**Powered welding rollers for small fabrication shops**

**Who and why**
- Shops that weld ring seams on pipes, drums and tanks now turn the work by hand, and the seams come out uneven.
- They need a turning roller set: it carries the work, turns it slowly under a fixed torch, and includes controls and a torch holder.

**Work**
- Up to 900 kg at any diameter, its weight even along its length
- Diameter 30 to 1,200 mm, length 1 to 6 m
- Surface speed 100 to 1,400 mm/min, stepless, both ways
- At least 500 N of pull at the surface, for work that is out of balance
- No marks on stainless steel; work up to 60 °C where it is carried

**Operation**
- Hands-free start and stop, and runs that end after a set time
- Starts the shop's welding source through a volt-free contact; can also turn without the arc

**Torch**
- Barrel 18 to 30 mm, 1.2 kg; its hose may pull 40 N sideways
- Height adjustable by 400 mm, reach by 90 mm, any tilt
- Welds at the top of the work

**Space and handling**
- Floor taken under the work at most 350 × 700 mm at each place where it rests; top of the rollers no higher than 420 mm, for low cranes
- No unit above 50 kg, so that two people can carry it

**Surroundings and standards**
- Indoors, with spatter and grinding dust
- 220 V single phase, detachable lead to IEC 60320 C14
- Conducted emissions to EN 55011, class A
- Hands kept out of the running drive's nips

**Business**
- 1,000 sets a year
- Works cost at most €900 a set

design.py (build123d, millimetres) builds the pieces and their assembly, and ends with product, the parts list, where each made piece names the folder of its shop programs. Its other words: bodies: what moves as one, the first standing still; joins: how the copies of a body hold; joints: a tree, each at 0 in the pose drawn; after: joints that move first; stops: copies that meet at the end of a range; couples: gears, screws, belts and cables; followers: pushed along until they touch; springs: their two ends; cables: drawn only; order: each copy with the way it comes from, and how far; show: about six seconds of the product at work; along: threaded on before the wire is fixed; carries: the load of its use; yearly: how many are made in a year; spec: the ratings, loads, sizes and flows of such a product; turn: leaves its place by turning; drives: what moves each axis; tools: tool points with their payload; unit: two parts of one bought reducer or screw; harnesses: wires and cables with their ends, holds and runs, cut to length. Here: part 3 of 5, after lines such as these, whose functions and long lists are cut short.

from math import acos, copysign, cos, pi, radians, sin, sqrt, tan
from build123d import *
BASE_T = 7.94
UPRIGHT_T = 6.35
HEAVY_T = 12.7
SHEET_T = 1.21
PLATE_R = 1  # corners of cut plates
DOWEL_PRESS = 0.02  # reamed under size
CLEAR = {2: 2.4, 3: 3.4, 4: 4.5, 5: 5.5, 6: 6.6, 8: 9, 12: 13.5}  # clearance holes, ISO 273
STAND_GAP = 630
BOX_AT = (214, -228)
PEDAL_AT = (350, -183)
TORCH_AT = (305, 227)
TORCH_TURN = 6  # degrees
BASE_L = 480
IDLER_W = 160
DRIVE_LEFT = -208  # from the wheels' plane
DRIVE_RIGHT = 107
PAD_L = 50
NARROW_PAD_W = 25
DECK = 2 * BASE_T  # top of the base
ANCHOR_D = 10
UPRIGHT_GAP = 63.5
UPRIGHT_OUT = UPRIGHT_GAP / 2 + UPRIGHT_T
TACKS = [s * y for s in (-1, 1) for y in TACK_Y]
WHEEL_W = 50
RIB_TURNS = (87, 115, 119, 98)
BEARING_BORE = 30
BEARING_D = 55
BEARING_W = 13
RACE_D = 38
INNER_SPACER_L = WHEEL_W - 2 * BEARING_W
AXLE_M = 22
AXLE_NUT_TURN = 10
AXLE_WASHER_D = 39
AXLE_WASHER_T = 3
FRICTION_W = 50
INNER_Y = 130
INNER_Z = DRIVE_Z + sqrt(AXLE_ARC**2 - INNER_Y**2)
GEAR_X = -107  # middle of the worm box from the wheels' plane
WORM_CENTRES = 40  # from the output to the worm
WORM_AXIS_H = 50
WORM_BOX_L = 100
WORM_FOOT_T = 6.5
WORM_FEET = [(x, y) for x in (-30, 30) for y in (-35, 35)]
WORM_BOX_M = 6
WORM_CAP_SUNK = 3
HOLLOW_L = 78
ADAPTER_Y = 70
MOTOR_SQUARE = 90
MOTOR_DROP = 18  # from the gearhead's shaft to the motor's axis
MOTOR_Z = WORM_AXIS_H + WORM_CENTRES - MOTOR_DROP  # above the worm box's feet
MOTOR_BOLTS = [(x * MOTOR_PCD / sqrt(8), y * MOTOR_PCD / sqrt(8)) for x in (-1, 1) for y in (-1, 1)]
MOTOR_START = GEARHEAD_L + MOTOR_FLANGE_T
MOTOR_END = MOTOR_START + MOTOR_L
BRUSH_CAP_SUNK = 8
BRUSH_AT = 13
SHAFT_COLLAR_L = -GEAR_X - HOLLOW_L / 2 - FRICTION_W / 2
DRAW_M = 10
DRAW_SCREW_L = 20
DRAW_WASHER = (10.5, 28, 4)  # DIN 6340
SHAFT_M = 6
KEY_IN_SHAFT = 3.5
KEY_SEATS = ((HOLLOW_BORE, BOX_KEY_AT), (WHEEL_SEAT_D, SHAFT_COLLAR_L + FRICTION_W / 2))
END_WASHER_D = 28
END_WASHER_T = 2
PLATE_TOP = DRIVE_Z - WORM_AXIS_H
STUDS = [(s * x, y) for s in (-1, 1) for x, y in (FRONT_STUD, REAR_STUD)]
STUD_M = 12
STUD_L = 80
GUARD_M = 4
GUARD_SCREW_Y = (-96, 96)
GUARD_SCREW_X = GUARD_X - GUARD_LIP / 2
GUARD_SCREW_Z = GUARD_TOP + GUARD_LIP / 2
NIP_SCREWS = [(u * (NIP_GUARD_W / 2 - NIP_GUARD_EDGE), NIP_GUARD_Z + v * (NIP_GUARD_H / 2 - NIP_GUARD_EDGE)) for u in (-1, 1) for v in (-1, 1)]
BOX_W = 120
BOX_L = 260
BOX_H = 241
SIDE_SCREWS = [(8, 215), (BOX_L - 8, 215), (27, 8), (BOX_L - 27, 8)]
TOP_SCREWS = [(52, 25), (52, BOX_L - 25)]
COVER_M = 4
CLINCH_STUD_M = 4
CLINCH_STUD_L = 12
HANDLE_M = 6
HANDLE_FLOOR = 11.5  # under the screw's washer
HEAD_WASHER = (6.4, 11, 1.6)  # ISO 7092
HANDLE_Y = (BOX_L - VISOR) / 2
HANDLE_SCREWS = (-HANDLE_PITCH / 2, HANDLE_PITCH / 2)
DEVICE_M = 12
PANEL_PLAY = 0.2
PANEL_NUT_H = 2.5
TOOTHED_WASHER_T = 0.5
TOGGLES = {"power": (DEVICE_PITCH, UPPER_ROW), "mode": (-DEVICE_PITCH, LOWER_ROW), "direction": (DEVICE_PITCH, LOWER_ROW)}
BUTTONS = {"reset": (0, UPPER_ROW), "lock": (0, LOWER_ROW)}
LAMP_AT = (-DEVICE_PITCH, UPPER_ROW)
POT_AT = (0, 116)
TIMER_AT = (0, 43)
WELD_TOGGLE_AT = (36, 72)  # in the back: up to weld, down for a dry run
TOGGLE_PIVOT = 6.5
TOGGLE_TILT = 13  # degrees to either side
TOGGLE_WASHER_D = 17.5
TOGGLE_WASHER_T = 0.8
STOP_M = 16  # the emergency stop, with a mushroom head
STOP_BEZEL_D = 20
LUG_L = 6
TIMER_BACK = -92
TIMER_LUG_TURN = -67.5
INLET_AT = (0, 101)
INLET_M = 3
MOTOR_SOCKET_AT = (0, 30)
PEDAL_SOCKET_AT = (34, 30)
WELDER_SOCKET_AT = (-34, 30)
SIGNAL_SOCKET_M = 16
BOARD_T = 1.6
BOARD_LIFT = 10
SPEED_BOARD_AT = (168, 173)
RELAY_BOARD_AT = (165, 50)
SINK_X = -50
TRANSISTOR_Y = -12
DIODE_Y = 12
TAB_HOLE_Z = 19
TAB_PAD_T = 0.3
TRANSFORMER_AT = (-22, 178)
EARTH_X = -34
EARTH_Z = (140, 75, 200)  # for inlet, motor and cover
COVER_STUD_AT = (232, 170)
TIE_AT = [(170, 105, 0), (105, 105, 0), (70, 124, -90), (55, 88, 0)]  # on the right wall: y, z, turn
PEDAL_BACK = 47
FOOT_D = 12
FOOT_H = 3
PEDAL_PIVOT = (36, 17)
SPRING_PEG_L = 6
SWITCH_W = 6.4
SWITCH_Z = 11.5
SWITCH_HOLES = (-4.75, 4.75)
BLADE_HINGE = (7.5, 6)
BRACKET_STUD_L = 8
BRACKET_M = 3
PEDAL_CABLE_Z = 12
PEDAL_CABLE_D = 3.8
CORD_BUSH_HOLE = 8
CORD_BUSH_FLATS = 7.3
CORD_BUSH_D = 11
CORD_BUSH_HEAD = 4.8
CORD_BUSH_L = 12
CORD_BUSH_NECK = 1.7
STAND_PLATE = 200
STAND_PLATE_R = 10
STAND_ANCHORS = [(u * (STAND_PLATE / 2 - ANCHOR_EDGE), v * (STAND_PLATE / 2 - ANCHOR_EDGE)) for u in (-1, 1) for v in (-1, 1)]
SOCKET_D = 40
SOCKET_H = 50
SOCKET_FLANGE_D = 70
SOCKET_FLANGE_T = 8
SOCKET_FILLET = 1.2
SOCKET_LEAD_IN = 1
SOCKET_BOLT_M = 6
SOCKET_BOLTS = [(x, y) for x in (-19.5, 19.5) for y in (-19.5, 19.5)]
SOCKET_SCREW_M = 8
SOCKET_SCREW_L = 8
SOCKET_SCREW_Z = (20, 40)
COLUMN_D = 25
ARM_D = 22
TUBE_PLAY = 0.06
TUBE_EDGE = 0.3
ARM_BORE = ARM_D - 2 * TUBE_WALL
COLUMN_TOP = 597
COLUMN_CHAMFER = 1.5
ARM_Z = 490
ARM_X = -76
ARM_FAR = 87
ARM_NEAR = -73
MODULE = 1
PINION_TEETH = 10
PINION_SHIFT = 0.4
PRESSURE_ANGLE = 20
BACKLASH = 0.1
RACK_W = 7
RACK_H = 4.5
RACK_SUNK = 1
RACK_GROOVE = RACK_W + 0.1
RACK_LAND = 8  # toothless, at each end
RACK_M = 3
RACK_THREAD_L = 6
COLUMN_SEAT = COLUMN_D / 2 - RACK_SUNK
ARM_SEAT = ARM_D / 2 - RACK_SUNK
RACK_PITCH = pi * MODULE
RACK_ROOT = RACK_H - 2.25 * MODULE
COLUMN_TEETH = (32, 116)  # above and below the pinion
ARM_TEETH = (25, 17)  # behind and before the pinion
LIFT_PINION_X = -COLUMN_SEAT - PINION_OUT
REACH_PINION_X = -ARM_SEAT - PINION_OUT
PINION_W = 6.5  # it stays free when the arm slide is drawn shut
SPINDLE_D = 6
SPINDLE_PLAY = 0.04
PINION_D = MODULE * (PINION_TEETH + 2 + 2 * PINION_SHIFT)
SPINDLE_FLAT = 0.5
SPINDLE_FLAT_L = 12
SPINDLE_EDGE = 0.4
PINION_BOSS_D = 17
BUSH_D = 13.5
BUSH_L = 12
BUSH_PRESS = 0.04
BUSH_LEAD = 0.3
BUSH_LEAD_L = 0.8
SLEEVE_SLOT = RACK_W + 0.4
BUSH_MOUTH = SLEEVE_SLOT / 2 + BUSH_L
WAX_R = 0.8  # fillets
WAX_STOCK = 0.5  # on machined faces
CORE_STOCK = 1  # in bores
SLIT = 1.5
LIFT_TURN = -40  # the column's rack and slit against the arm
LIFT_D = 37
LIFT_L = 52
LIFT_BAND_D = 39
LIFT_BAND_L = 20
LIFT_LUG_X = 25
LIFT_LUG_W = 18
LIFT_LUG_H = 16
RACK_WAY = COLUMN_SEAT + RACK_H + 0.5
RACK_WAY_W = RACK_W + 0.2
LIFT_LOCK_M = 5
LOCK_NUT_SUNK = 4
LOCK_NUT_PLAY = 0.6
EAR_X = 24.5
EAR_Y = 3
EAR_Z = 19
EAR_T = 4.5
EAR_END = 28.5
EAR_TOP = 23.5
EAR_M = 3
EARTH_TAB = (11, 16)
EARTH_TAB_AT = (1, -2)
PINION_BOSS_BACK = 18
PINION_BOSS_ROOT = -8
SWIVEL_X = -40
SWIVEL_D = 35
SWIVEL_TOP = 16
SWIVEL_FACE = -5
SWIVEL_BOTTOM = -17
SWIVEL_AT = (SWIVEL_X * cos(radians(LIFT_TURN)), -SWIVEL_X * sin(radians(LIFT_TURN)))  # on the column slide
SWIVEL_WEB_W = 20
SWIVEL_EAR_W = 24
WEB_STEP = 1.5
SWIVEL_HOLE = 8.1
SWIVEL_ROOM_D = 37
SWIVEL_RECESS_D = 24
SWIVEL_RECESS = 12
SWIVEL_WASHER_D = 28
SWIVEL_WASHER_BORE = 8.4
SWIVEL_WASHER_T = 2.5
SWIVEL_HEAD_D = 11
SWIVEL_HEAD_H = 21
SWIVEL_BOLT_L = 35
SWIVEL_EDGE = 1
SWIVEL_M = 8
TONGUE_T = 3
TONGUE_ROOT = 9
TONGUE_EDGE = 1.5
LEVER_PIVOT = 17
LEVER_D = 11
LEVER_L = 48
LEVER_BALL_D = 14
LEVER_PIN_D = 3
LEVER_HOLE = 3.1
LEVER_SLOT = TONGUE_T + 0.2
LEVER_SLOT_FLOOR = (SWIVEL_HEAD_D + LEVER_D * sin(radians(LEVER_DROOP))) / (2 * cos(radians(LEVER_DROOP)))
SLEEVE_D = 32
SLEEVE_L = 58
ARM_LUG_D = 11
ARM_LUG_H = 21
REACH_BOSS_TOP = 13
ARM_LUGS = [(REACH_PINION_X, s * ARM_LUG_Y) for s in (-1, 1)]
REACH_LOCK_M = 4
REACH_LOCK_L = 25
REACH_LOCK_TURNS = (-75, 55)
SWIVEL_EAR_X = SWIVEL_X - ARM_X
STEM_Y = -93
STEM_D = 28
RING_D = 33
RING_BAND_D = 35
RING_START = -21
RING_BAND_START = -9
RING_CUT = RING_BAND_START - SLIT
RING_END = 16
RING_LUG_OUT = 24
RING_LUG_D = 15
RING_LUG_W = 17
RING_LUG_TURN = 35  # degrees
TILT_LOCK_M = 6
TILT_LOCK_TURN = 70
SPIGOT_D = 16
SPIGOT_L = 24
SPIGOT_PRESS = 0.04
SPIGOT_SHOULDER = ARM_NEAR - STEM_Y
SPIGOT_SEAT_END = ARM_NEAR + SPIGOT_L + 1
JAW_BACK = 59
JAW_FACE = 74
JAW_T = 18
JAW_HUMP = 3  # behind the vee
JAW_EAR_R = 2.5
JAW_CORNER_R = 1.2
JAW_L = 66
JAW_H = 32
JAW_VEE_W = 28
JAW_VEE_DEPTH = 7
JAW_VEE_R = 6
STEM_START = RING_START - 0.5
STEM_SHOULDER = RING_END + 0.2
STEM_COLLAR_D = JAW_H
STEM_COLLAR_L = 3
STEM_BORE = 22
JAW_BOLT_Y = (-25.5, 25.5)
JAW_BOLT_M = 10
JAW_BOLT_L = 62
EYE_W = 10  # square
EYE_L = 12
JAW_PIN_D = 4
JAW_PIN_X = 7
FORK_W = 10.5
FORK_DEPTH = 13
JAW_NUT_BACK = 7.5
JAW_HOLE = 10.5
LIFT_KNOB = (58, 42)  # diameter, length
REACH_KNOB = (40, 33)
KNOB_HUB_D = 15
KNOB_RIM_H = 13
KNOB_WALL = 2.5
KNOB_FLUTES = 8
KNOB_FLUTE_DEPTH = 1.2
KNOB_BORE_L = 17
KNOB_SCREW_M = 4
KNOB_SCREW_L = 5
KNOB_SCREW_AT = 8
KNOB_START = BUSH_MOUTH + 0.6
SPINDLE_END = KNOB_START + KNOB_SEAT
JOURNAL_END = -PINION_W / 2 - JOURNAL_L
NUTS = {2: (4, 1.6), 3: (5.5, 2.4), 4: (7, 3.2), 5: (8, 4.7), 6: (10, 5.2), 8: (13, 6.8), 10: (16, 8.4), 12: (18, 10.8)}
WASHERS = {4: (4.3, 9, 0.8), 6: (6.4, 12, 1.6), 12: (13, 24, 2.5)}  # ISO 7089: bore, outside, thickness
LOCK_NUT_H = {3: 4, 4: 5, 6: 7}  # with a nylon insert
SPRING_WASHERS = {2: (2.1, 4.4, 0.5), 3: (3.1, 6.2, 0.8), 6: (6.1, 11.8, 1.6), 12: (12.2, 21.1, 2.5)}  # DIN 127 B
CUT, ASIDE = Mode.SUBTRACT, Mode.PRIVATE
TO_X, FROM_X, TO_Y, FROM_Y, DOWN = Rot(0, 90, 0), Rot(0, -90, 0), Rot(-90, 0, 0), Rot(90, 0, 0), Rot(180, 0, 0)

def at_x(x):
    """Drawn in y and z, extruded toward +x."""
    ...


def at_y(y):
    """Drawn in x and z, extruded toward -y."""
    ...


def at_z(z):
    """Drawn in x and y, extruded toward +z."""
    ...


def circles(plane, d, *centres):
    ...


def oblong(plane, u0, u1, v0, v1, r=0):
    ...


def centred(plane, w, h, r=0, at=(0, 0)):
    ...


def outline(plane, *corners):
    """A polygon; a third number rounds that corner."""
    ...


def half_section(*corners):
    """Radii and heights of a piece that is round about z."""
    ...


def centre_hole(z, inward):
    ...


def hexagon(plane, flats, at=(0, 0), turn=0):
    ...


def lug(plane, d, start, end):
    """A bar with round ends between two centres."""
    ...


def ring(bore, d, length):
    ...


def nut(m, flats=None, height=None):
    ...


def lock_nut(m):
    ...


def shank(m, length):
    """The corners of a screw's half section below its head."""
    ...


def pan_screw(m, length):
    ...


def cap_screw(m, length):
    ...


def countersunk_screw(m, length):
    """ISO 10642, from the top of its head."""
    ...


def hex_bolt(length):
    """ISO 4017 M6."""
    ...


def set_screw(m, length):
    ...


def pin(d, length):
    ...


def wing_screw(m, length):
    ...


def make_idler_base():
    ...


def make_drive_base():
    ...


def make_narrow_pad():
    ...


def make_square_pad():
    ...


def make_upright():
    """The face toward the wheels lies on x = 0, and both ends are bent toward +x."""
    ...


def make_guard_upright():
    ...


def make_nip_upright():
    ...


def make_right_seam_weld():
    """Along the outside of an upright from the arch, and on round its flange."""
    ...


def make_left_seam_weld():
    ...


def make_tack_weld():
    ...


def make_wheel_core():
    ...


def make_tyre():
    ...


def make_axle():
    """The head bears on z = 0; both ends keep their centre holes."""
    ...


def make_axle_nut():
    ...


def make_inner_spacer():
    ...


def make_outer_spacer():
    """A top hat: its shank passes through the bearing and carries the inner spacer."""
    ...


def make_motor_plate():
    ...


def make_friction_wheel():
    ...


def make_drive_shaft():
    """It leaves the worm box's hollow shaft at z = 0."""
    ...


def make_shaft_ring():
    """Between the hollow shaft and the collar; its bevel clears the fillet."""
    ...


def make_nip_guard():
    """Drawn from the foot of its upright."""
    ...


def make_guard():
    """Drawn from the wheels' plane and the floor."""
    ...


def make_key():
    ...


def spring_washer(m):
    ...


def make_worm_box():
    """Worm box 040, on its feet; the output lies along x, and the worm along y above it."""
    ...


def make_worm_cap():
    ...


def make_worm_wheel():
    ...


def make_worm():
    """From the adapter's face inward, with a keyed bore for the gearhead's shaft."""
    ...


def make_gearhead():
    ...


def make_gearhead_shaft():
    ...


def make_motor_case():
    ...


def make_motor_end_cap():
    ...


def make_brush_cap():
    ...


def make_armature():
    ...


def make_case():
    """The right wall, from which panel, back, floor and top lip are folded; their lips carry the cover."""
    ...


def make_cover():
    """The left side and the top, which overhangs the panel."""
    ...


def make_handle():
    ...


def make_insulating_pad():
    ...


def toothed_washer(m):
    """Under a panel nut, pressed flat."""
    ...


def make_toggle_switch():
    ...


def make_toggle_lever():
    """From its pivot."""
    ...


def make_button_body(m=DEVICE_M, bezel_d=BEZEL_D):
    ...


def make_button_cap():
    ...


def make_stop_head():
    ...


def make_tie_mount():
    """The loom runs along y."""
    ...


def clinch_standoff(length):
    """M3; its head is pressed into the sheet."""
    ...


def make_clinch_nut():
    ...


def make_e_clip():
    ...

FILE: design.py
def make_cord_bush():
    """Two hinged halves, whose ridges bend and grip the cord; their barb snaps behind the wall."""
    r, tail, cord = CORD_BUSH_HOLE / 2, CORD_BUSH_L - CORD_BUSH_HEAD, PEDAL_CABLE_D
    with BuildPart() as bush:
        revolve(half_section((0, -tail), (r - 0.9, -tail), (r + 0.5, -CORD_BUSH_NECK), (r - 0.1, -CORD_BUSH_NECK), (r - 0.1, 0), (0, 0)))
        Box(CORD_BUSH_D, CORD_BUSH_FLATS - 0.2, 2 * CORD_BUSH_L, mode=Mode.INTERSECT)
        with BuildSketch():
            Circle(CORD_BUSH_D / 2)
            Rectangle(CORD_BUSH_D, CORD_BUSH_FLATS + 2.4, mode=Mode.INTERSECT)
        extrude(amount=CORD_BUSH_HEAD)
        fillet(bush.faces().sort_by(Axis.Z)[-1].edges(), 0.8)
        Hole(cord / 2)
        for y, z in ((0.5, -tail), (-0.5, -0.35 * tail), (0.5, 0.4 * CORD_BUSH_HEAD)):
            extrude(circles(at_z(z), cord, (0, y)), 0.4 * tail, mode=CUT)
        extrude(centred(at_z(0), CORD_BUSH_D, 0.3), -tail, mode=CUT)
        extrude(oblong(at_z(0), -CORD_BUSH_D, 0, -0.15, 0.15), CORD_BUSH_HEAD, mode=CUT)
    return bush.part


def make_foot():
    with BuildPart() as foot:
        revolve(half_section((0, 0), (FOOT_D / 2, 0), (0.42 * FOOT_D, -FOOT_H), (0, -FOOT_H)))
    return foot.part


# Torch stand


def rack_ends(teeth):
    """The ends of a rack along z, from the gap in which the pinion stands."""
    return teeth[0] * RACK_PITCH + RACK_LAND - RACK_PITCH / 2, -teeth[1] * RACK_PITCH - RACK_LAND + RACK_PITCH / 2


def rack_screws(teeth):
    high, low = rack_ends(teeth)
    return high - RACK_W / 2, low + RACK_W / 2


def rack(teeth):
    """Along z, with its back on x = 0 and its teeth toward -x."""
    high, low = rack_ends(teeth)
    flank = tan(radians(PRESSURE_ANGLE))
    tip, root = (RACK_PITCH / 2 - BACKLASH) / 2 - MODULE * flank, (RACK_PITCH / 2 - BACKLASH) / 2 + 1.25 * MODULE * flank
    tooth = (-RACK_ROOT, -root), (-RACK_H, -tip), (-RACK_H, tip), (-RACK_ROOT, root)
    edge = [(x, (k + 0.5) * RACK_PITCH + z) for k in range(-teeth[1], teeth[0]) for x, z in tooth]
    with BuildPart() as piece:
        extrude(outline(at_y(0), (0, low), (-RACK_ROOT, low), *edge, (-RACK_ROOT, high), (0, high)), RACK_W / 2, both=True)
        extrude(circles(at_x(0), CLEAR[RACK_M], *[(0, z) for z in rack_screws(teeth)]), -RACK_H, mode=CUT)
    return piece.part


def racked_bar(d, low, high, teeth):
    """Along z, with a groove for the rack on its -x side."""
    seat = at_x(RACK_SUNK - d / 2)
    with BuildPart() as bar:
        extrude(circles(at_z(low), d - TUBE_PLAY), high - low)
        chamfer(bar.edges().filter_by(GeomType.CIRCLE), TUBE_EDGE)
        extrude(lug(seat, RACK_GROOVE, (0, rack_ends(teeth)[1]), (0, high)), -RACK_H, mode=CUT)
        extrude(circles(seat, RACK_M, *[(0, z) for z in rack_screws(teeth)]), RACK_THREAD_L, mode=CUT)
    return bar.part


def make_column():
    r, top = COLUMN_D / 2, COLUMN_TOP - ARM_Z
    with BuildPart() as column:
        add(racked_bar(COLUMN_D, HEAVY_T - ARM_Z, top, COLUMN_TEETH))
        revolve(half_section((r - COLUMN_CHAMFER, top), (r, top - COLUMN_CHAMFER), (r, top)), mode=CUT)
    return column.part


def make_column_rack():
    return rack(COLUMN_TEETH)


def make_arm():
    """Its near end is bored for the tilt clamp's spigot, into which the rack's screw goes."""
    r = SPIGOT_D / 2
    with BuildPart() as arm:
        add(racked_bar(ARM_D, ARM_NEAR, ARM_FAR, ARM_TEETH))
        Hole(ARM_BORE / 2)
        revolve(half_section((0, ARM_NEAR), (r + TUBE_EDGE, ARM_NEAR), (r, ARM_NEAR + TUBE_EDGE), (r, SPIGOT_SEAT_END), (0, SPIGOT_SEAT_END)),
                mode=CUT)
        extrude(circles(at_x(0), CLEAR[RACK_M], (0, rack_screws(ARM_TEETH)[1])), -ARM_D, mode=CUT)
    return arm.part


def make_arm_rack():
    return rack(ARM_TEETH)

def make_stand_plate():
    with BuildPart() as plate:
        extrude(centred(at_z(0), STAND_PLATE, STAND_PLATE, STAND_PLATE_R), HEAVY_T)
        with Locations(*SOCKET_BOLTS):
            Hole(SOCKET_BOLT_M / 2)
        with Locations(*STAND_ANCHORS):
            Hole(ANCHOR_D / 2)
    return plate.part


def make_column_socket():
    r, hub, flange = COLUMN_D / 2, SOCKET_D / 2, SOCKET_FLANGE_D / 2
    with BuildPart() as socket:
        revolve(half_section((r, 0), (flange, 0), (flange, SOCKET_FLANGE_T), (hub, SOCKET_FLANGE_T, SOCKET_FILLET),
                             (hub, SOCKET_H), (r + SOCKET_LEAD_IN, SOCKET_H), (r, SOCKET_H - SOCKET_LEAD_IN)))
        with Locations(*SOCKET_BOLTS):
            Hole(CLEAR[SOCKET_BOLT_M] / 2)
        extrude(circles(at_x(0), SOCKET_SCREW_M, *[(0, z) for z in SOCKET_SCREW_Z]), SOCKET_D, mode=CUT)
    return socket.part


def column_slide_casting():
    """About the column: lugs and ear toward +x, the pinion's boss along y on the -x side, the swivel boss beside it."""
    r, band, end, step = LIFT_D / 2, LIFT_BAND_D / 2, LIFT_L / 2, LIFT_BAND_L / 2
    low, high = SWIVEL_FACE - WAX_STOCK, SWIVEL_TOP + WAX_STOCK
    with BuildPart() as boss:
        extrude(lug(at_y(BUSH_MOUTH), PINION_BOSS_D, (LIFT_PINION_X, 0), (PINION_BOSS_ROOT, 0)), BUSH_MOUTH + PINION_BOSS_BACK)
        fillet(boss.edges().group_by(Axis.Y)[0], 2)
    with BuildPart() as web:
        extrude(lug(at_z(low + WEB_STEP), SWIVEL_WEB_W, (0, 0), SWIVEL_AT), SWIVEL_TOP - low - 2 * WEB_STEP)
        fillet(web.edges().filter_by(Plane.XY), WEB_STEP)
    with BuildPart() as casting:
        revolve(half_section((0, -end), (r, -end, 1), (r, -step - 1.5, 1.5), (band, -step, 1), (band, step, 1),
                             (r, step + 1.5, 1.5), (r, end, 1), (0, end)))
        for feature in (
            extrude(lug(at_y(0), LIFT_LUG_H, (COLUMN_D / 2, 0), (LIFT_LUG_X, 0)), LIFT_LUG_W / 2, both=True, mode=ASIDE),
            extrude(oblong(at_y(EAR_Y), COLUMN_D / 2, EAR_END, 0, EAR_TOP, 2), -EAR_T, mode=ASIDE),
            boss.part,
            web.part,
            extrude(circles(at_z(low), SWIVEL_D, SWIVEL_AT), high - low, mode=ASIDE),
        ):
            add(feature)
            fillet(casting.edges(Select.NEW), WAX_R)
        Hole(COLUMN_D / 2 - CORE_STOCK)
        extrude(circles(at_z(SWIVEL_FACE + SWIVEL_RECESS), SWIVEL_RECESS_D, SWIVEL_AT), -LIFT_L, mode=CUT)  # the joint grips on its rim
        fillet(casting.edges(Select.LAST).sort_by(Axis.Z)[-1], 3)
        extrude(hexagon(at_y(LOCK_NUT_SUNK - LIFT_LUG_W / 2), NUTS[LIFT_LOCK_M][0] + LOCK_NUT_PLAY, (LIFT_LUG_X, 0), 30), LOCK_NUT_SUNK, mode=CUT)
        fillet(casting.edges(Select.LAST).filter_by_position(Axis.Y, 1 - LIFT_LUG_W / 2, 0), 0.5)
    return casting.part


def make_column_slide():
    pinion = (LIFT_PINION_X, 0)
    with BuildPart() as slide:
        add(column_slide_casting())
        extrude(circles(at_z(SWIVEL_TOP), SWIVEL_ROOM_D, SWIVEL_AT), LIFT_L, mode=CUT)
        extrude(circles(at_z(SWIVEL_FACE), SWIVEL_ROOM_D, SWIVEL_AT), -LIFT_L, mode=CUT)
        with Locations(SWIVEL_AT):
            Hole(SWIVEL_HOLE / 2)
        Hole(COLUMN_D / 2)
        extrude(oblong(at_z(0), -RACK_WAY, 0, -RACK_WAY_W / 2, RACK_WAY_W / 2), LIFT_L, both=True, mode=CUT)
        extrude(circles(at_y(BUSH_MOUTH), BUSH_D, pinion), BUSH_L + SLEEVE_SLOT, mode=CUT)
        extrude(circles(at_y(0), SPINDLE_D, pinion), 1 - JOURNAL_END, mode=CUT)
        extrude(circles(at_y(0), CLEAR[LIFT_LOCK_M], (LIFT_LUG_X, 0)), LIFT_LUG_W, both=True, mode=CUT)
        extrude(circles(at_y(EAR_Y), EAR_M, (EAR_X, EAR_Z)), -EAR_T, mode=CUT)
        extrude(oblong(at_z(0), 0, LIFT_D, -SLIT / 2, SLIT / 2), LIFT_L, both=True, mode=CUT)
    return slide.part


def make_earth_tab():
    with BuildPart() as tab:
        extrude(centred(at_z(0), *EARTH_TAB, PLATE_R, EARTH_TAB_AT), SHEET_T)
        Hole(CLEAR[EAR_M] / 2)
    return tab.part


def arm_slide_casting():
    """About the arm, which lies along y: lugs and the pinion's boss toward -x, the swivel ear toward +x."""
    side, low, high = SLEEVE_D / 2 + 1, 2 - SLEEVE_D / 2, SWIVEL_FACE - WEB_STEP
    web = outline(at_y(0), (0, low), (SWIVEL_EAR_X, low), (SWIVEL_EAR_X, high), (side, high, 0.6), (side, 1, 3), (side / 2, 6), (0, 6))
    with BuildPart() as casting:
        extrude(circles(at_y(0), SLEEVE_D), SLEEVE_L / 2, both=True)
        fillet(casting.edges().filter_by(GeomType.CIRCLE), 1)
        for feature in (
            extrude(circles(at_z(-BUSH_MOUTH), PINION_BOSS_D, (REACH_PINION_X, 0)), BUSH_MOUTH + REACH_BOSS_TOP, mode=ASIDE),
            *[extrude(lug(at_z(0), ARM_LUG_D, (x, y), (0, y)), ARM_LUG_H / 2, both=True, mode=ASIDE) for x, y in ARM_LUGS],
            extrude(web, SWIVEL_EAR_W / 2, both=True, mode=ASIDE),
            extrude(circles(at_z(SWIVEL_BOTTOM), SWIVEL_D, (SWIVEL_EAR_X, 0)), SWIVEL_FACE + WAX_STOCK - SWIVEL_BOTTOM, mode=ASIDE),
        ):
            add(feature)
            fillet(casting.edges(Select.NEW), WAX_R)
        extrude(circles(at_y(0), ARM_D - 2 * CORE_STOCK), SLEEVE_L, both=True, mode=CUT)
    return casting.part


def make_arm_slide():
    swivel, pinion = (SWIVEL_EAR_X, 0), (REACH_PINION_X, 0)
    with BuildPart() as slide:
        add(arm_slide_casting())
        extrude(circles(at_y(0), ARM_D), SLEEVE_L, both=True, mode=CUT)
        extrude(circles(at_z(0), BUSH_D, pinion), -BUSH_MOUTH, mode=CUT)
        extrude(circles(at_z(0), SPINDLE_D, pinion), REACH_BOSS_TOP, mode=CUT)
        extrude(circles(at_z(SWIVEL_FACE), SWIVEL_ROOM_D, swivel), WAX_STOCK, mode=CUT)
        with Locations(swivel):
            Hole(SWIVEL_M / 2)
        extrude(circles(at_z(0), CLEAR[REACH_LOCK_M], *ARM_LUGS), ARM_LUG_H, mode=CUT)
        extrude(circles(at_z(0), REACH_LOCK_M, *ARM_LUGS), -ARM_LUG_H, mode=CUT)
        extrude(oblong(at_y(0), -SLEEVE_D, 0, -SLEEVE_SLOT / 2, SLEEVE_SLOT / 2), SLEEVE_L, both=True, mode=CUT)
    return slide.part


def make_pinion():
    """Cut on its spindle, with a tooth toward +x; the knob's end, with a flat, points to +z."""
    pitch_r, angle = MODULE * PINION_TEETH / 2, radians(PRESSURE_ANGLE)
    base_r, tip_r, root_r = pitch_r * cos(angle), PINION_D / 2, pitch_r - MODULE * (1.25 - PINION_SHIFT)
    half = (RACK_PITCH / 2 + 2 * PINION_SHIFT * MODULE * tan(angle) - BACKLASH) / (2 * pitch_r) + tan(angle) - angle

    def flank(tooth, side, r):
        roll = acos(min(base_r / r, 1))
        turn = 2 * pi * tooth / PINION_TEETH + side * (half - tan(roll) + roll)
        return r * cos(turn), r * sin(turn)

    with BuildPart() as pinion:
        with BuildSketch():
            with BuildLine():
                for k in range(PINION_TEETH):
                    for side in (-1, 1):
                        Line(flank(k, side, root_r), flank(k, side, base_r))
                        ThreePointArc(*[flank(k, side, r) for r in (base_r, (base_r + tip_r) / 2, tip_r)])
                    RadiusArc(flank(k, -1, tip_r), flank(k, 1, tip_r), -tip_r)
                    RadiusArc(flank(k, 1, root_r), flank(k + 1, -1, root_r), -root_r)
            make_face()
        extrude(amount=PINION_W / 2, both=True)
        extrude(circles(at_z(JOURNAL_END), SPINDLE_D - SPINDLE_PLAY), SPINDLE_END - JOURNAL_END)
        ends = pinion.edges().sort_by(Axis.Z)
        chamfer([ends[0], ends[-1]], SPINDLE_EDGE)
        extrude(oblong(at_z(SPINDLE_END), -SPINDLE_D, SPINDLE_D, -SPINDLE_D, SPINDLE_FLAT - SPINDLE_D / 2), -SPINDLE_FLAT_L, mode=CUT)
    return pinion.part


def make_pinion_bush():
    r = (BUSH_D + BUSH_PRESS) / 2
    with BuildPart() as bush:
        revolve(half_section((SPINDLE_D / 2, 0), (r - BUSH_LEAD, 0), (r, BUSH_LEAD_L), (r, BUSH_L), (SPINDLE_D / 2, BUSH_L)))
    return bush.part


def knob_casting(d, length):
    """A fluted cup on a long hub, open toward the hub's end at z = 0."""
    r, lip, floor = d / 2, length - KNOB_RIM_H, length - KNOB_WALL - 0.5
    with BuildPart() as casting:
        revolve(half_section((0, -WAX_STOCK), (KNOB_HUB_D / 2, -WAX_STOCK), (KNOB_HUB_D / 2 + 1, floor, 1.5), (r - KNOB_WALL - 1.5, floor, 2),
                             (r - KNOB_WALL - 1, lip, WAX_R), (r, lip, WAX_R), (r - 0.5, length, 4), (0, length)))
        with BuildSketch(at_z(lip)):
            with PolarLocations(2 * r - KNOB_FLUTE_DEPTH, KNOB_FLUTES):
                Circle(r)
        extrude(amount=KNOB_RIM_H, mode=CUT)
    return casting.part


def knob(d, length):
    with BuildPart() as piece:
        add(knob_casting(d, length))
        split(bisect_by=Plane.XY)
        extrude(circles(at_z(0), SPINDLE_D), KNOB_BORE_L, mode=CUT)
        extrude(circles(at_y(0), KNOB_SCREW_M, (0, KNOB_SCREW_AT)), KNOB_HUB_D, mode=CUT)
    return piece.part


def make_lift_knob():
    return knob(*LIFT_KNOB)


def make_reach_knob():
    return knob(*REACH_KNOB)


def make_swivel_bolt():
    """Its tall head ends in a tongue for the lever."""
    r = SWIVEL_HEAD_D / 2
    with BuildPart() as bolt:
        revolve(half_section(*shank(SWIVEL_M, SWIVEL_BOLT_L), (r, 0), (r, SWIVEL_HEAD_H - TONGUE_EDGE),
                             (r - TONGUE_EDGE, SWIVEL_HEAD_H), (0, SWIVEL_HEAD_H)))
        for s in (-1, 1):
            extrude(oblong(at_z(TONGUE_ROOT), -r, r, s * TONGUE_T / 2, s * SWIVEL_HEAD_D), SWIVEL_HEAD_H, mode=CUT)
        extrude(circles(at_y(0), LEVER_HOLE, (0, LEVER_PIVOT)), r, both=True, mode=CUT)
    return bolt.part


def make_swivel_lever():
    """Along z from its pivot. Its round end is forked, and the fork's floor rests on the edge of the tongue."""
    r = LEVER_D / 2
    with BuildPart() as lever:
        Sphere(r, arc_size2=0, align=(Align.CENTER, Align.CENTER, Align.MAX))
        extrude(circles(at_z(0), LEVER_D), LEVER_L)
        with Locations((0, 0, LEVER_L)):
            Sphere(LEVER_BALL_D / 2)
        extrude(centred(at_z(LEVER_SLOT_FLOOR), 2 * LEVER_D, LEVER_SLOT), -2 * LEVER_D, mode=CUT)
        extrude(circles(at_y(0), LEVER_PIN_D - DOWEL_PRESS), LEVER_D, both=True, mode=CUT)
    return lever.part


def make_swivel_washer():
    r, bore = SWIVEL_WASHER_D / 2, SWIVEL_WASHER_BORE / 2
    with BuildPart() as washer:
        revolve(half_section((bore, 0), (r, 0), (r, SWIVEL_WASHER_T - SWIVEL_EDGE), (r - SWIVEL_EDGE, SWIVEL_WASHER_T), (bore, SWIVEL_WASHER_T)))
    return washer.part


RING_LUGS = Plane.XY.rotated((RING_LUG_TURN, 0, 0))


def tilt_clamp_casting():
    """A ring about x, with a spigot toward +y that goes into the arm."""
    r, band, shoulder = RING_D / 2, RING_BAND_D / 2, SPIGOT_SHOULDER + WAX_STOCK
    with BuildPart() as casting:
        revolve(outline(Plane.XZ, (RING_START, 0), (RING_START, r, WAX_R), (RING_BAND_START - 1.5, r, 1.5),
                        (RING_BAND_START, band, 1), (RING_END, band, WAX_R), (RING_END, 0)), Axis.X)
        for feature in (
            extrude(circles(at_y(0), ARM_D), -shoulder, mode=ASIDE),
            extrude(circles(at_y(0), SPIGOT_D + 2 * WAX_STOCK), -shoulder - SPIGOT_L, mode=ASIDE),
            extrude(lug(RING_LUGS, RING_LUG_D, (0, 0), (0, -RING_LUG_OUT)), RING_LUG_W / 2, both=True, mode=ASIDE),
        ):
            add(feature)
            fillet(casting.edges(Select.NEW), WAX_R)
        extrude(circles(at_x(RING_START), STEM_D - 2 * CORE_STOCK), RING_END - RING_START, mode=CUT)
    return casting.part


def spigot_section():
    """Radii and places along y, from the tip to the shoulder."""
    r, tip = (SPIGOT_D + SPIGOT_PRESS) / 2, SPIGOT_SHOULDER + SPIGOT_L
    return [(r - 0.5, tip), (r, tip - 1.5), (r, SPIGOT_SHOULDER), (ARM_D / 2 + 1, SPIGOT_SHOULDER)]


def make_tilt_clamp():
    """Two saw cuts free half of the band as a tongue; the ring beside it stays whole."""
    screw, tip = (0, -RING_LUG_OUT), SPIGOT_SHOULDER + SPIGOT_L
    with BuildPart() as clamp:
        add(tilt_clamp_casting())
        revolve(outline(Plane.XY, (0, tip), *spigot_section(), (ARM_D / 2 + 1, tip + 1), (0, tip + 1)), Axis.Y, mode=CUT)
        extrude(circles(at_x(RING_START), STEM_D), RING_END - RING_START, mode=CUT)
        extrude(circles(at_x(0), RACK_M, (rack_screws(ARM_TEETH)[1] - STEM_Y, 0)), ARM_D, mode=CUT)
        extrude(circles(RING_LUGS, TILT_LOCK_M, screw), RING_LUG_W, mode=CUT)
        extrude(circles(RING_LUGS, CLEAR[TILT_LOCK_M], screw), -RING_LUG_W, mode=CUT)
        extrude(oblong(RING_LUGS, RING_CUT, RING_END, -2 * RING_LUG_OUT, 0), SLIT / 2, both=True, mode=CUT)
        extrude(oblong(RING_LUGS.offset(-SLIT / 2), RING_CUT, RING_CUT + SLIT, -RING_LUG_OUT, RING_LUG_OUT), RING_D, mode=CUT)
    return clamp.part


def jaw_block(face, *back):
    """Its vee opens on the plane x = face; back: the corners of one half of its back, from the end inward."""
    half = [(face, JAW_L / 2), *back]
    vee = (face, -JAW_VEE_W / 2), (face, JAW_VEE_W / 2), (face + copysign(JAW_VEE_DEPTH, back[0][0] - face), 0, JAW_VEE_R)
    with BuildPart() as block:
        extrude(outline(at_z(0), *half, *[(x, -y, *r) for x, y, *r in half[::-1]]), JAW_H / 2, both=True)
        fillet([edge for edge in block.edges().filter_by(Plane.XY) if abs(edge.center().X - face) > WAX_R], WAX_R)
        extrude(outline(at_z(0), *vee), JAW_H, both=True, mode=CUT)
    return block.part


def torch_stem_casting():
    """A tube along x with a collar, ending in the fixed jaw."""
    r, seat, bore, collar = STEM_D / 2, STEM_D / 2 + WAX_STOCK, STEM_BORE / 2, STEM_COLLAR_D / 2
    start, shoulder, back = STEM_START, STEM_SHOULDER - WAX_STOCK, STEM_SHOULDER + STEM_COLLAR_L
    with BuildPart() as casting:
        add(jaw_block(JAW_FACE, (JAW_BACK, JAW_L / 2, JAW_CORNER_R)))
        revolve(outline(Plane.XZ, (start, 0), (start, seat), (shoulder, seat, WAX_R), (shoulder, collar),
                        (back, collar, WAX_R), (back, r, WAX_R), (JAW_BACK + 1, r), (JAW_BACK + 1, 0)), Axis.X)
        fillet(casting.edges(Select.NEW), WAX_R)
        revolve(outline(Plane.XZ, (start, 0), (start, bore), (JAW_BACK, bore - 0.5, 3), (JAW_BACK, 0)), Axis.X, mode=CUT)
    return casting.part


def stem_section():
    """Radii and places along x, from the open end to the collar."""
    r = (STEM_D - TUBE_PLAY) / 2
    return [(r - TUBE_EDGE, STEM_START), (r, STEM_START + TUBE_EDGE), (r, STEM_SHOULDER), (STEM_COLLAR_D / 2 + 1, STEM_SHOULDER)]


def make_torch_stem():
    with BuildPart() as stem:
        add(torch_stem_casting())
        revolve(outline(Plane.ZX, *stem_section(), (STEM_COLLAR_D / 2 + 1, STEM_START)), Axis.X, mode=CUT)
        extrude(circles(at_x(JAW_BACK), JAW_HOLE, *[(y, 0) for y in JAW_BOLT_Y]), JAW_FACE - JAW_BACK, mode=CUT)
    return stem.part


def torch_jaw_casting():
    """Its gripping face lies on x = 0; each end is forked for an eye bolt."""
    hump = JAW_L / 2 - FORK_DEPTH - JAW_CORNER_R
    with BuildPart() as casting:
        add(jaw_block(0, (JAW_T, JAW_L / 2, JAW_EAR_R), (JAW_T, hump, JAW_CORNER_R), (JAW_T + JAW_HUMP, hump - JAW_HUMP / 2, JAW_EAR_R)))
        for y in JAW_BOLT_Y:
            extrude(centred(at_x(0), 2 * FORK_DEPTH, FORK_W, WAX_R, (copysign(JAW_L / 2, y), 0)), JAW_T, mode=CUT)
    return casting.part


def make_torch_jaw():
    with BuildPart() as jaw:
        add(torch_jaw_casting())
        with Locations(*[(JAW_PIN_X, y) for y in JAW_BOLT_Y]):
            Hole((JAW_PIN_D - DOWEL_PRESS) / 2)
    return jaw.part


def make_eye_bolt():
    """From the middle of its square eye toward -z; the eye's hole lies along x."""
    with BuildPart() as bolt:
        Box(EYE_W, EYE_W, EYE_L)
        revolve(half_section(*shank(JAW_BOLT_M, JAW_BOLT_L)[:3], (JAW_BOLT_M / 2, -EYE_L / 2), (0, -EYE_L / 2)))
        extrude(circles(at_x(0), JAW_PIN_D - DOWEL_PRESS), EYE_W, both=True, mode=CUT)
        revolve(centre_hole(-JAW_BOLT_L, 1), mode=CUT)  # for the tailstock
    return bolt.part


# Places of the modules and their axes

IDLER, DRIVEN = Pos(0, 0, 0), Pos(STAND_GAP, 0, 0)
AXLE_HEADS = ((IDLER, FROM_X), (DRIVEN, TO_X))
AXLES = [stand * Pos(0, y, INNER_Z) * head for stand, head in AXLE_HEADS for y in (-INNER_Y, INNER_Y)]  # z toward the axle's head
WHEELS = [Plane(axle.position, (0, -cos(radians(a)), sin(radians(a))), (1, 0, 0)).location for axle, a in zip(AXLES, RIB_TURNS)]
HUB_SIDES = [side for axle in AXLES for side in (axle, axle * DOWN)]
LEFT_UPRIGHT, RIGHT_UPRIGHT = Pos(-UPRIGHT_GAP / 2, 0, DECK) * Rot(0, 0, 180), Pos(UPRIGHT_GAP / 2, 0, DECK)
UPRIGHTS = {"Upright-1": IDLER * LEFT_UPRIGHT, "Upright-2": IDLER * RIGHT_UPRIGHT, "Nip upright-1": DRIVEN * RIGHT_UPRIGHT,
            "Guard upright-1": DRIVEN * LEFT_UPRIGHT}
NIP_GUARD = UPRIGHTS["Nip upright-1"] * at_x(UPRIGHT_T).location
PAD_Y = (-(BASE_L - PAD_L) / 2, (BASE_L - PAD_L) / 2)

GEAR = DRIVEN * Pos(GEAR_X, 0, PLATE_TOP)
SHAFT = GEAR * Pos(HOLLOW_L / 2, 0, WORM_AXIS_H) * TO_X
SHAFT_END = SHAFT * Pos(0, 0, SHAFT_COLLAR_L + FRICTION_W)
HOLLOW_END = SHAFT * Pos(0, 0, -HOLLOW_L) * DOWN
MOTOR = GEAR * Pos(0, ADAPTER_Y, MOTOR_Z) * TO_Y
WORM = MOTOR * Pos(0, -MOTOR_DROP, 0)
BRUSHES = [MOTOR * Pos(0, 0, MOTOR_END + BRUSH_AT) * side for side in (FROM_X, TO_X)]
STUD_NUT_Z = (DECK - PLATE_TOP, -HEAVY_T - NUTS[STUD_M][1], 2 * WASHERS[STUD_M][2])

BOX = Pos(*BOX_AT, 0)
PANEL = BOX * FROM_Y
BACK = BOX * Plane((0, BOX_L, 0), (-1, 0, 0), (0, 1, 0)).location
INLET, MOTOR_SOCKET, PEDAL_SOCKET, WELDER_SOCKET = [BACK * Pos(-x, z) for x, z in (INLET_AT, MOTOR_SOCKET_AT, PEDAL_SOCKET_AT, WELDER_SOCKET_AT)]
TOGGLE_PLACES = {**{name: PANEL * Pos(*at) for name, at in TOGGLES.items()}, "weld": BACK * Pos(-WELD_TOGGLE_AT[0], WELD_TOGGLE_AT[1])}
ON_WASHER = Pos(0, 0, TOOTHED_WASHER_T)
SPEED, RELAY = [BOX * Plane((BOX_W / 2 - BOARD_LIFT, *at), (0, -1, 0), (-1, 0, 0)).location for at in (SPEED_BOARD_AT, RELAY_BOARD_AT)]
POWER_PARTS = [SPEED * Plane((SINK_X + TAB_PAD_T, y, BOARD_T + TAB_HOLE_Z), (0, 1, 0), (1, 0, 0)).location for y in (TRANSISTOR_Y, DIODE_Y)]
COVER_SCREWS = [BOX * Pos(-BOX_W / 2, y, z) * FROM_X for y, z in SIDE_SCREWS] + [BOX * Pos(x, y, BOX_H) for x, y in TOP_SCREWS]
LAMP, POT, TIMER = [PANEL * Pos(*at) for at in (LAMP_AT, POT_AT, TIMER_AT)]
TIMER_SOCKET = TIMER * Pos(0, 0, TIMER_BACK - LUG_L) * Rot(0, 0, TIMER_LUG_TURN)
TRANSFORMER = BOX * Pos(*TRANSFORMER_AT, SHEET_T)
EARTH_STUDS = [BOX * Pos(EARTH_X, BOX_L, z) * FROM_Y for z in EARTH_Z] + [BOX * Pos(-BOX_W / 2, *COVER_STUD_AT) * TO_X]
RING_SEAT = SHEET_T + WASHERS[CLINCH_STUD_M][2]
TIE_MOUNTS = [BOX * Pos(BOX_W / 2 - SHEET_T, y, z) * FROM_X * Rot(0, 0, turn) for y, z, turn in TIE_AT]

PEDAL = Pos(*PEDAL_AT, 0)
PEDAL_PIN = PEDAL * Pos(0, *PEDAL_PIVOT)
PIN_ENDS = [PEDAL_PIN * side * Rot(0, 0, -90) for side in (FROM_X, TO_X)]
SWITCH = PEDAL * Pos(0, 0, SWITCH_Z)
BLADE = SWITCH * Pos(0, *BLADE_HINGE)
SWITCH_SLOTS = [SWITCH * Pos(SWITCH_W / 2 + SHEET_T, y) * TO_X for y in SWITCH_HOLES]
CORD_BUSH = PEDAL * Pos(0, PEDAL_BACK, PEDAL_CABLE_Z) * TO_Y

TORCH = Pos(*TORCH_AT, 0) * Rot(0, 0, TORCH_TURN)
LIFT = TORCH * Pos(0, 0, ARM_Z) * Rot(0, 0, LIFT_TURN)
LIFT_LOCK = LIFT * Pos(LIFT_LUG_X, LIFT_LUG_W / 2, 0) * TO_Y
EAR = LIFT * Pos(EAR_X, EAR_Y, EAR_Z) * FROM_Y
SWIVEL = TORCH * Pos(SWIVEL_X, 0, ARM_Z + SWIVEL_TOP + SWIVEL_WASHER_T)
LEVER = SWIVEL * Pos(0, 0, LEVER_PIVOT)
ARM = TORCH * Pos(ARM_X, 0, ARM_Z)
ARM_LOCKS = [ARM * Pos(*at, ARM_LUG_H / 2 + WASHERS[REACH_LOCK_M][2]) * Rot(0, 0, turn) for at, turn in zip(ARM_LUGS, REACH_LOCK_TURNS)]
COLUMN_RACK, ARM_RACK = LIFT * Pos(-COLUMN_SEAT, 0, 0), ARM * TO_Y * Pos(-ARM_SEAT, 0, 0)
RACKS = ((COLUMN_RACK, COLUMN_TEETH), (ARM_RACK, ARM_TEETH))
RACK_SCREWS = [place * Pos(-RACK_ROOT, 0, z) * FROM_X for place, teeth in RACKS for z in rack_screws(teeth)]
PINIONS = [LIFT * Pos(LIFT_PINION_X, 0, 0) * TO_Y, ARM * Pos(REACH_PINION_X, 0, 0) * DOWN]
KNOBS = [place * Pos(0, 0, KNOB_START) for place in PINIONS]
STEM = ARM * Pos(0, STEM_Y, 0) * Rot(0, 180, 0)  # it points away from the column
TILT_LOCK = STEM * Rot(RING_LUG_TURN, 0, 0) * Pos(0, -RING_LUG_OUT, -RING_LUG_W / 2) * DOWN * Rot(0, 0, TILT_LOCK_TURN)
JAW = STEM * Pos(JAW_FACE, 0, 0)
JAW_NUTS = [STEM * Pos(JAW_BACK - back, y, 0) * FROM_X for y, back in zip(JAW_BOLT_Y, (JAW_NUT_BACK, 0))]


def point(place, x=0, y=0, z=0):
    return [round(v, 4) for v in (place * Pos(x, y, z)).position]


def way(place, x=0, y=0, z=1):
    return [round(v, 6) for v in (place * Pos(x, y, z)).position - place.position]


if __name__ == "__main__":
    narrow_pad, square_pad, upright = make_narrow_pad(), make_square_pad(), make_upright()
    left_seam_weld, right_seam_weld, tack_weld = make_left_seam_weld(), make_right_seam_weld(), make_tack_weld()
    wheel_core, tyre, axle, inner_spacer, outer_spacer = make_wheel_core(), make_tyre(), make_axle(), make_inner_spacer(), make_outer_spacer()
    inner_ring, outer_ring = ring(BEARING_BORE, RACE_D, BEARING_W), ring(RACE_D + 0.4, BEARING_D, BEARING_W)
    axle_nut, axle_washer = make_axle_nut(), ring(AXLE_M + 1, AXLE_WASHER_D, AXLE_WASHER_T)
    stud, key, brush_cap = pin(STUD_M, -STUD_L), make_key(), make_brush_cap()
    nuts, washers = {m: nut(m) for m in NUTS}, {m: ring(*sizes) for m, sizes in WASHERS.items()}
    lock_nuts, lock_washers = {m: lock_nut(m) for m in LOCK_NUT_H}, {m: spring_washer(m) for m in SPRING_WASHERS}
    head_washer, inlet_screw, bracket_stud = ring(*HEAD_WASHER), countersunk_screw(INLET_M, 10), pin(BRACKET_M, BRACKET_STUD_L)
    pans = {size: pan_screw(*size) for size in ((2, 10), (3, 6), (3, 10), (4, 8))}
    caps, foot_bolt = {length: cap_screw(6, length) for length in (16, 25, 80)}, hex_bolt(30)
    clinch_nut, clinch_stud = make_clinch_nut(), pin(CLINCH_STUD_M, CLINCH_STUD_L)
    standoff, spring_peg = clinch_standoff(BOARD_LIFT), clinch_standoff(SPRING_PEG_L)
    toggle_switch, toggle_lever = make_toggle_switch(), make_toggle_lever()
    toggle_washer, socket_washer = ring(DEVICE_M + PANEL_PLAY, TOGGLE_WASHER_D, TOGGLE_WASHER_T), toothed_washer(SIGNAL_SOCKET_M)
    panel_nut, socket_nut = nut(DEVICE_M, 14, PANEL_NUT_H), nut(SIGNAL_SOCKET_M, 19, PANEL_NUT_H)

    button_body, button_cap, foot, e_clip = make_button_body(), make_button_cap(), make_foot(), make_e_clip()
    insulating_pad, tie_mount = make_insulating_pad(), make_tie_mount()
    pinion, pinion_bush, eye_bolt, jaw_pin = make_pinion(), make_pinion_bush(), make_eye_bolt(), pin(JAW_PIN_D, JAW_H)
    reach_wing_screw = wing_screw(REACH_LOCK_M, REACH_LOCK_L)
    knob_screw, socket_screw = set_screw(KNOB_SCREW_M, KNOB_SCREW_L), set_screw(SOCKET_SCREW_M, SOCKET_SCREW_L)

    assembly = Compound(children=[
        DRIVEN * Pos(0, 0, BASE_T) * make_drive_base(),  # Drive base-1
        IDLER * Pos(0, 0, BASE_T) * make_idler_base(),  # Idler base-1
        *[IDLER * Pos(s * (IDLER_W - NARROW_PAD_W) / 2, y) * narrow_pad for s in (-1, 1) for y in PAD_Y],  # Narrow pad
        *[DRIVEN * Pos(x, y) * square_pad for x in (DRIVE_LEFT + PAD_L / 2, DRIVE_RIGHT - PAD_L / 2) for y in PAD_Y],  # Square pad
        *[UPRIGHTS[f"Upright-{n}"] * upright for n in (1, 2)],  # Upright
        UPRIGHTS["Nip upright-1"] * make_nip_upright(),  # Nip upright-1
        UPRIGHTS["Guard upright-1"] * make_guard_upright(),  # Guard upright-1
        *[place * left_seam_weld for place in UPRIGHTS.values()],  # Left seam weld
        *[place * right_seam_weld for place in UPRIGHTS.values()],  # Right seam weld
        *[place * Pos(0, y) * tack_weld for place in UPRIGHTS.values() for y in TACKS],  # Tack weld
        *[place * wheel_core for place in WHEELS],  # Wheel core
        *[place * tyre for place in WHEELS],  # Tyre
        *[side * Pos(0, 0, INNER_SPACER_L / 2) * outer_ring for side in HUB_SIDES],  # Bearing outer ring
        *[side * Pos(0, 0, INNER_SPACER_L / 2) * inner_ring for side in HUB_SIDES],  # Bearing inner ring
        *[place * Pos(0, 0, -INNER_SPACER_L / 2) * inner_spacer for place in AXLES],  # Inner spacer
        *[side * Pos(0, 0, WHEEL_W / 2) * outer_spacer for side in HUB_SIDES],  # Outer spacer
        *[place * Pos(0, 0, UPRIGHT_OUT) * axle for place in AXLES],  # Axle
        *[place * DOWN * Pos(0, 0, UPRIGHT_OUT) * axle_washer for place in AXLES],  # Axle washer
        *[place * DOWN * Pos(0, 0, UPRIGHT_OUT + AXLE_WASHER_T) * Rot(0, 0, AXLE_NUT_TURN) * axle_nut for place in AXLES],  # Axle nut

        *[GEAR * Pos(x, y, BASE_T + STUD_L - PLATE_TOP) * stud for x, y in STUDS],  # Stud
        *[GEAR * Pos(x, y, z) * nuts[STUD_M] for z in STUD_NUT_Z for x, y in STUDS],  # Stud nut
        *[GEAR * Pos(x, y) * washers[STUD_M] for x, y in STUDS],  # Stud washer
        *[GEAR * Pos(x, y, WASHERS[STUD_M][2]) * lock_washers[STUD_M] for x, y in STUDS],  # Lock washer
        GEAR * Pos(0, 0, -HEAVY_T) * make_motor_plate(),  # Motor plate-1
        GEAR * make_worm_box(),  # Worm box-1
        GEAR * Pos(0, WORM_CAP_SUNK - WORM_BOX_L / 2, WORM_AXIS_H + WORM_CENTRES) * FROM_Y * make_worm_cap(),  # Worm cap-1
        SHAFT * Pos(0, 0, -HOLLOW_L / 2) * make_worm_wheel(),  # Worm wheel-1
        WORM * make_worm(),  # Worm-1
        *[GEAR * Pos(x, y, -HEAVY_T) * DOWN * foot_bolt for x, y in WORM_FEET],  # Foot bolt
        *[GEAR * Pos(x, y, WORM_FOOT_T) * lock_nuts[WORM_BOX_M] for x, y in WORM_FEET],  # Foot nut
        MOTOR * make_gearhead(),  # Gearhead-1
        WORM * make_gearhead_shaft(),  # Gearhead shaft-1
        MOTOR * make_motor_case(),  # Motor case-1
        MOTOR * make_motor_end_cap(),  # Motor end cap-1
        MOTOR * make_armature(),  # Armature-1
        *[place * Pos(0, 0, MOTOR_SQUARE / 2 - BRUSH_CAP_SUNK) * brush_cap for place in BRUSHES],  # Brush cap
        *[MOTOR * Pos(x, y, MOTOR_START) * lock_washers[WORM_BOX_M] for x, y in MOTOR_BOLTS],  # Motor lock washer
        *[MOTOR * Pos(x, y, MOTOR_START + SPRING_WASHERS[WORM_BOX_M][2]) * caps[80] for x, y in MOTOR_BOLTS],  # Motor screw
        SHAFT * make_drive_shaft(),  # Drive shaft-1
        SHAFT * make_shaft_ring(),  # Shaft ring-1
        *[SHAFT * Pos(d / 2 - KEY_IN_SHAFT, 0, z) * TO_X * key for d, z in KEY_SEATS],  # Key
        SHAFT * Pos(0, 0, SHAFT_COLLAR_L + FRICTION_W / 2) * make_friction_wheel(),  # Friction wheel-1
        HOLLOW_END * ring(*DRAW_WASHER),  # Draw washer-1
        HOLLOW_END * Pos(0, 0, DRAW_WASHER[2]) * cap_screw(DRAW_M, DRAW_SCREW_L),  # Draw screw-1
        SHAFT_END * ring(CLEAR[SHAFT_M], END_WASHER_D, END_WASHER_T),  # End washer-1
        SHAFT_END * Pos(0, 0, END_WASHER_T) * lock_washers[SHAFT_M],  # End lock washer-1
        SHAFT_END * Pos(0, 0, END_WASHER_T + SPRING_WASHERS[SHAFT_M][2]) * caps[16],  # End screw-1
        DRIVEN * make_guard(),  # Guard-1
        *[DRIVEN * Pos(-UPRIGHT_OUT - SHEET_T, y, GUARD_SCREW_Z) * FROM_X * pans[GUARD_M, 8] for y in GUARD_SCREW_Y],  # Guard screw
        *[DRIVEN * Pos(GUARD_SCREW_X, y, DECK + SHEET_T) * pans[GUARD_M, 8] for y in GUARD_SCREW_Y],  # Guard screw
        NIP_GUARD * make_nip_guard(),  # Nip guard-1
        *[NIP_GUARD * Pos(*at, SHEET_T) * pans[GUARD_M, 8] for at in NIP_SCREWS],  # Guard screw

        BOX * make_case(),  # Case-1
        BOX * make_cover(),  # Cover-1
        *[place * pans[COVER_M, 8] for place in COVER_SCREWS],  # Cover screw
        *[place * DOWN * Pos(0, 0, 2 * SHEET_T) * clinch_nut for place in COVER_SCREWS],  # Clinch nut
        BOX * Pos(0, HANDLE_Y, BOX_H) * make_handle(),  # Handle-1
        *[BOX * Pos(0, HANDLE_Y + y, BOX_H + HANDLE_FLOOR) * head_washer for y in HANDLE_SCREWS],  # Head washer
        *[BOX * Pos(0, HANDLE_Y + y, BOX_H + HANDLE_FLOOR + HEAD_WASHER[2]) * caps[25] for y in HANDLE_SCREWS],  # Handle screw
        *[BOX * Pos(0, HANDLE_Y + y, BOX_H - SHEET_T) * DOWN * washers[HANDLE_M] for y in HANDLE_SCREWS],  # Handle washer
        *[BOX * Pos(0, HANDLE_Y + y, BOX_H - SHEET_T - WASHERS[HANDLE_M][2]) * DOWN * lock_nuts[HANDLE_M] for y in HANDLE_SCREWS],  # Handle nut
        *[place * toggle_switch for place in TOGGLE_PLACES.values()],  # Toggle switch
        *[place * Pos(0, 0, TOGGLE_PIVOT) * Rot(TOGGLE_TILT, 0, 0) * toggle_lever for place in TOGGLE_PLACES.values()],  # Toggle lever
        *[place * toggle_washer for place in TOGGLE_PLACES.values()],  # Toggle washer
        *[place * Pos(0, 0, TOGGLE_WASHER_T) * panel_nut for place in TOGGLE_PLACES.values()],  # Panel nut
        *[PANEL * Pos(*at, -SHEET_T) * DOWN * panel_nut for at in (BUTTONS["reset"], LAMP_AT)],  # Panel nut
        PANEL * Pos(*BUTTONS["reset"]) * button_body,  # Button body-1
        PANEL * Pos(*BUTTONS["lock"]) * make_button_body(STOP_M, STOP_BEZEL_D),  # Break button body-1
        PANEL * Pos(*BUTTONS["reset"]) * button_cap,  # Reset button-1
        PANEL * Pos(*BUTTONS["lock"]) * make_stop_head(),  # Lock button-1
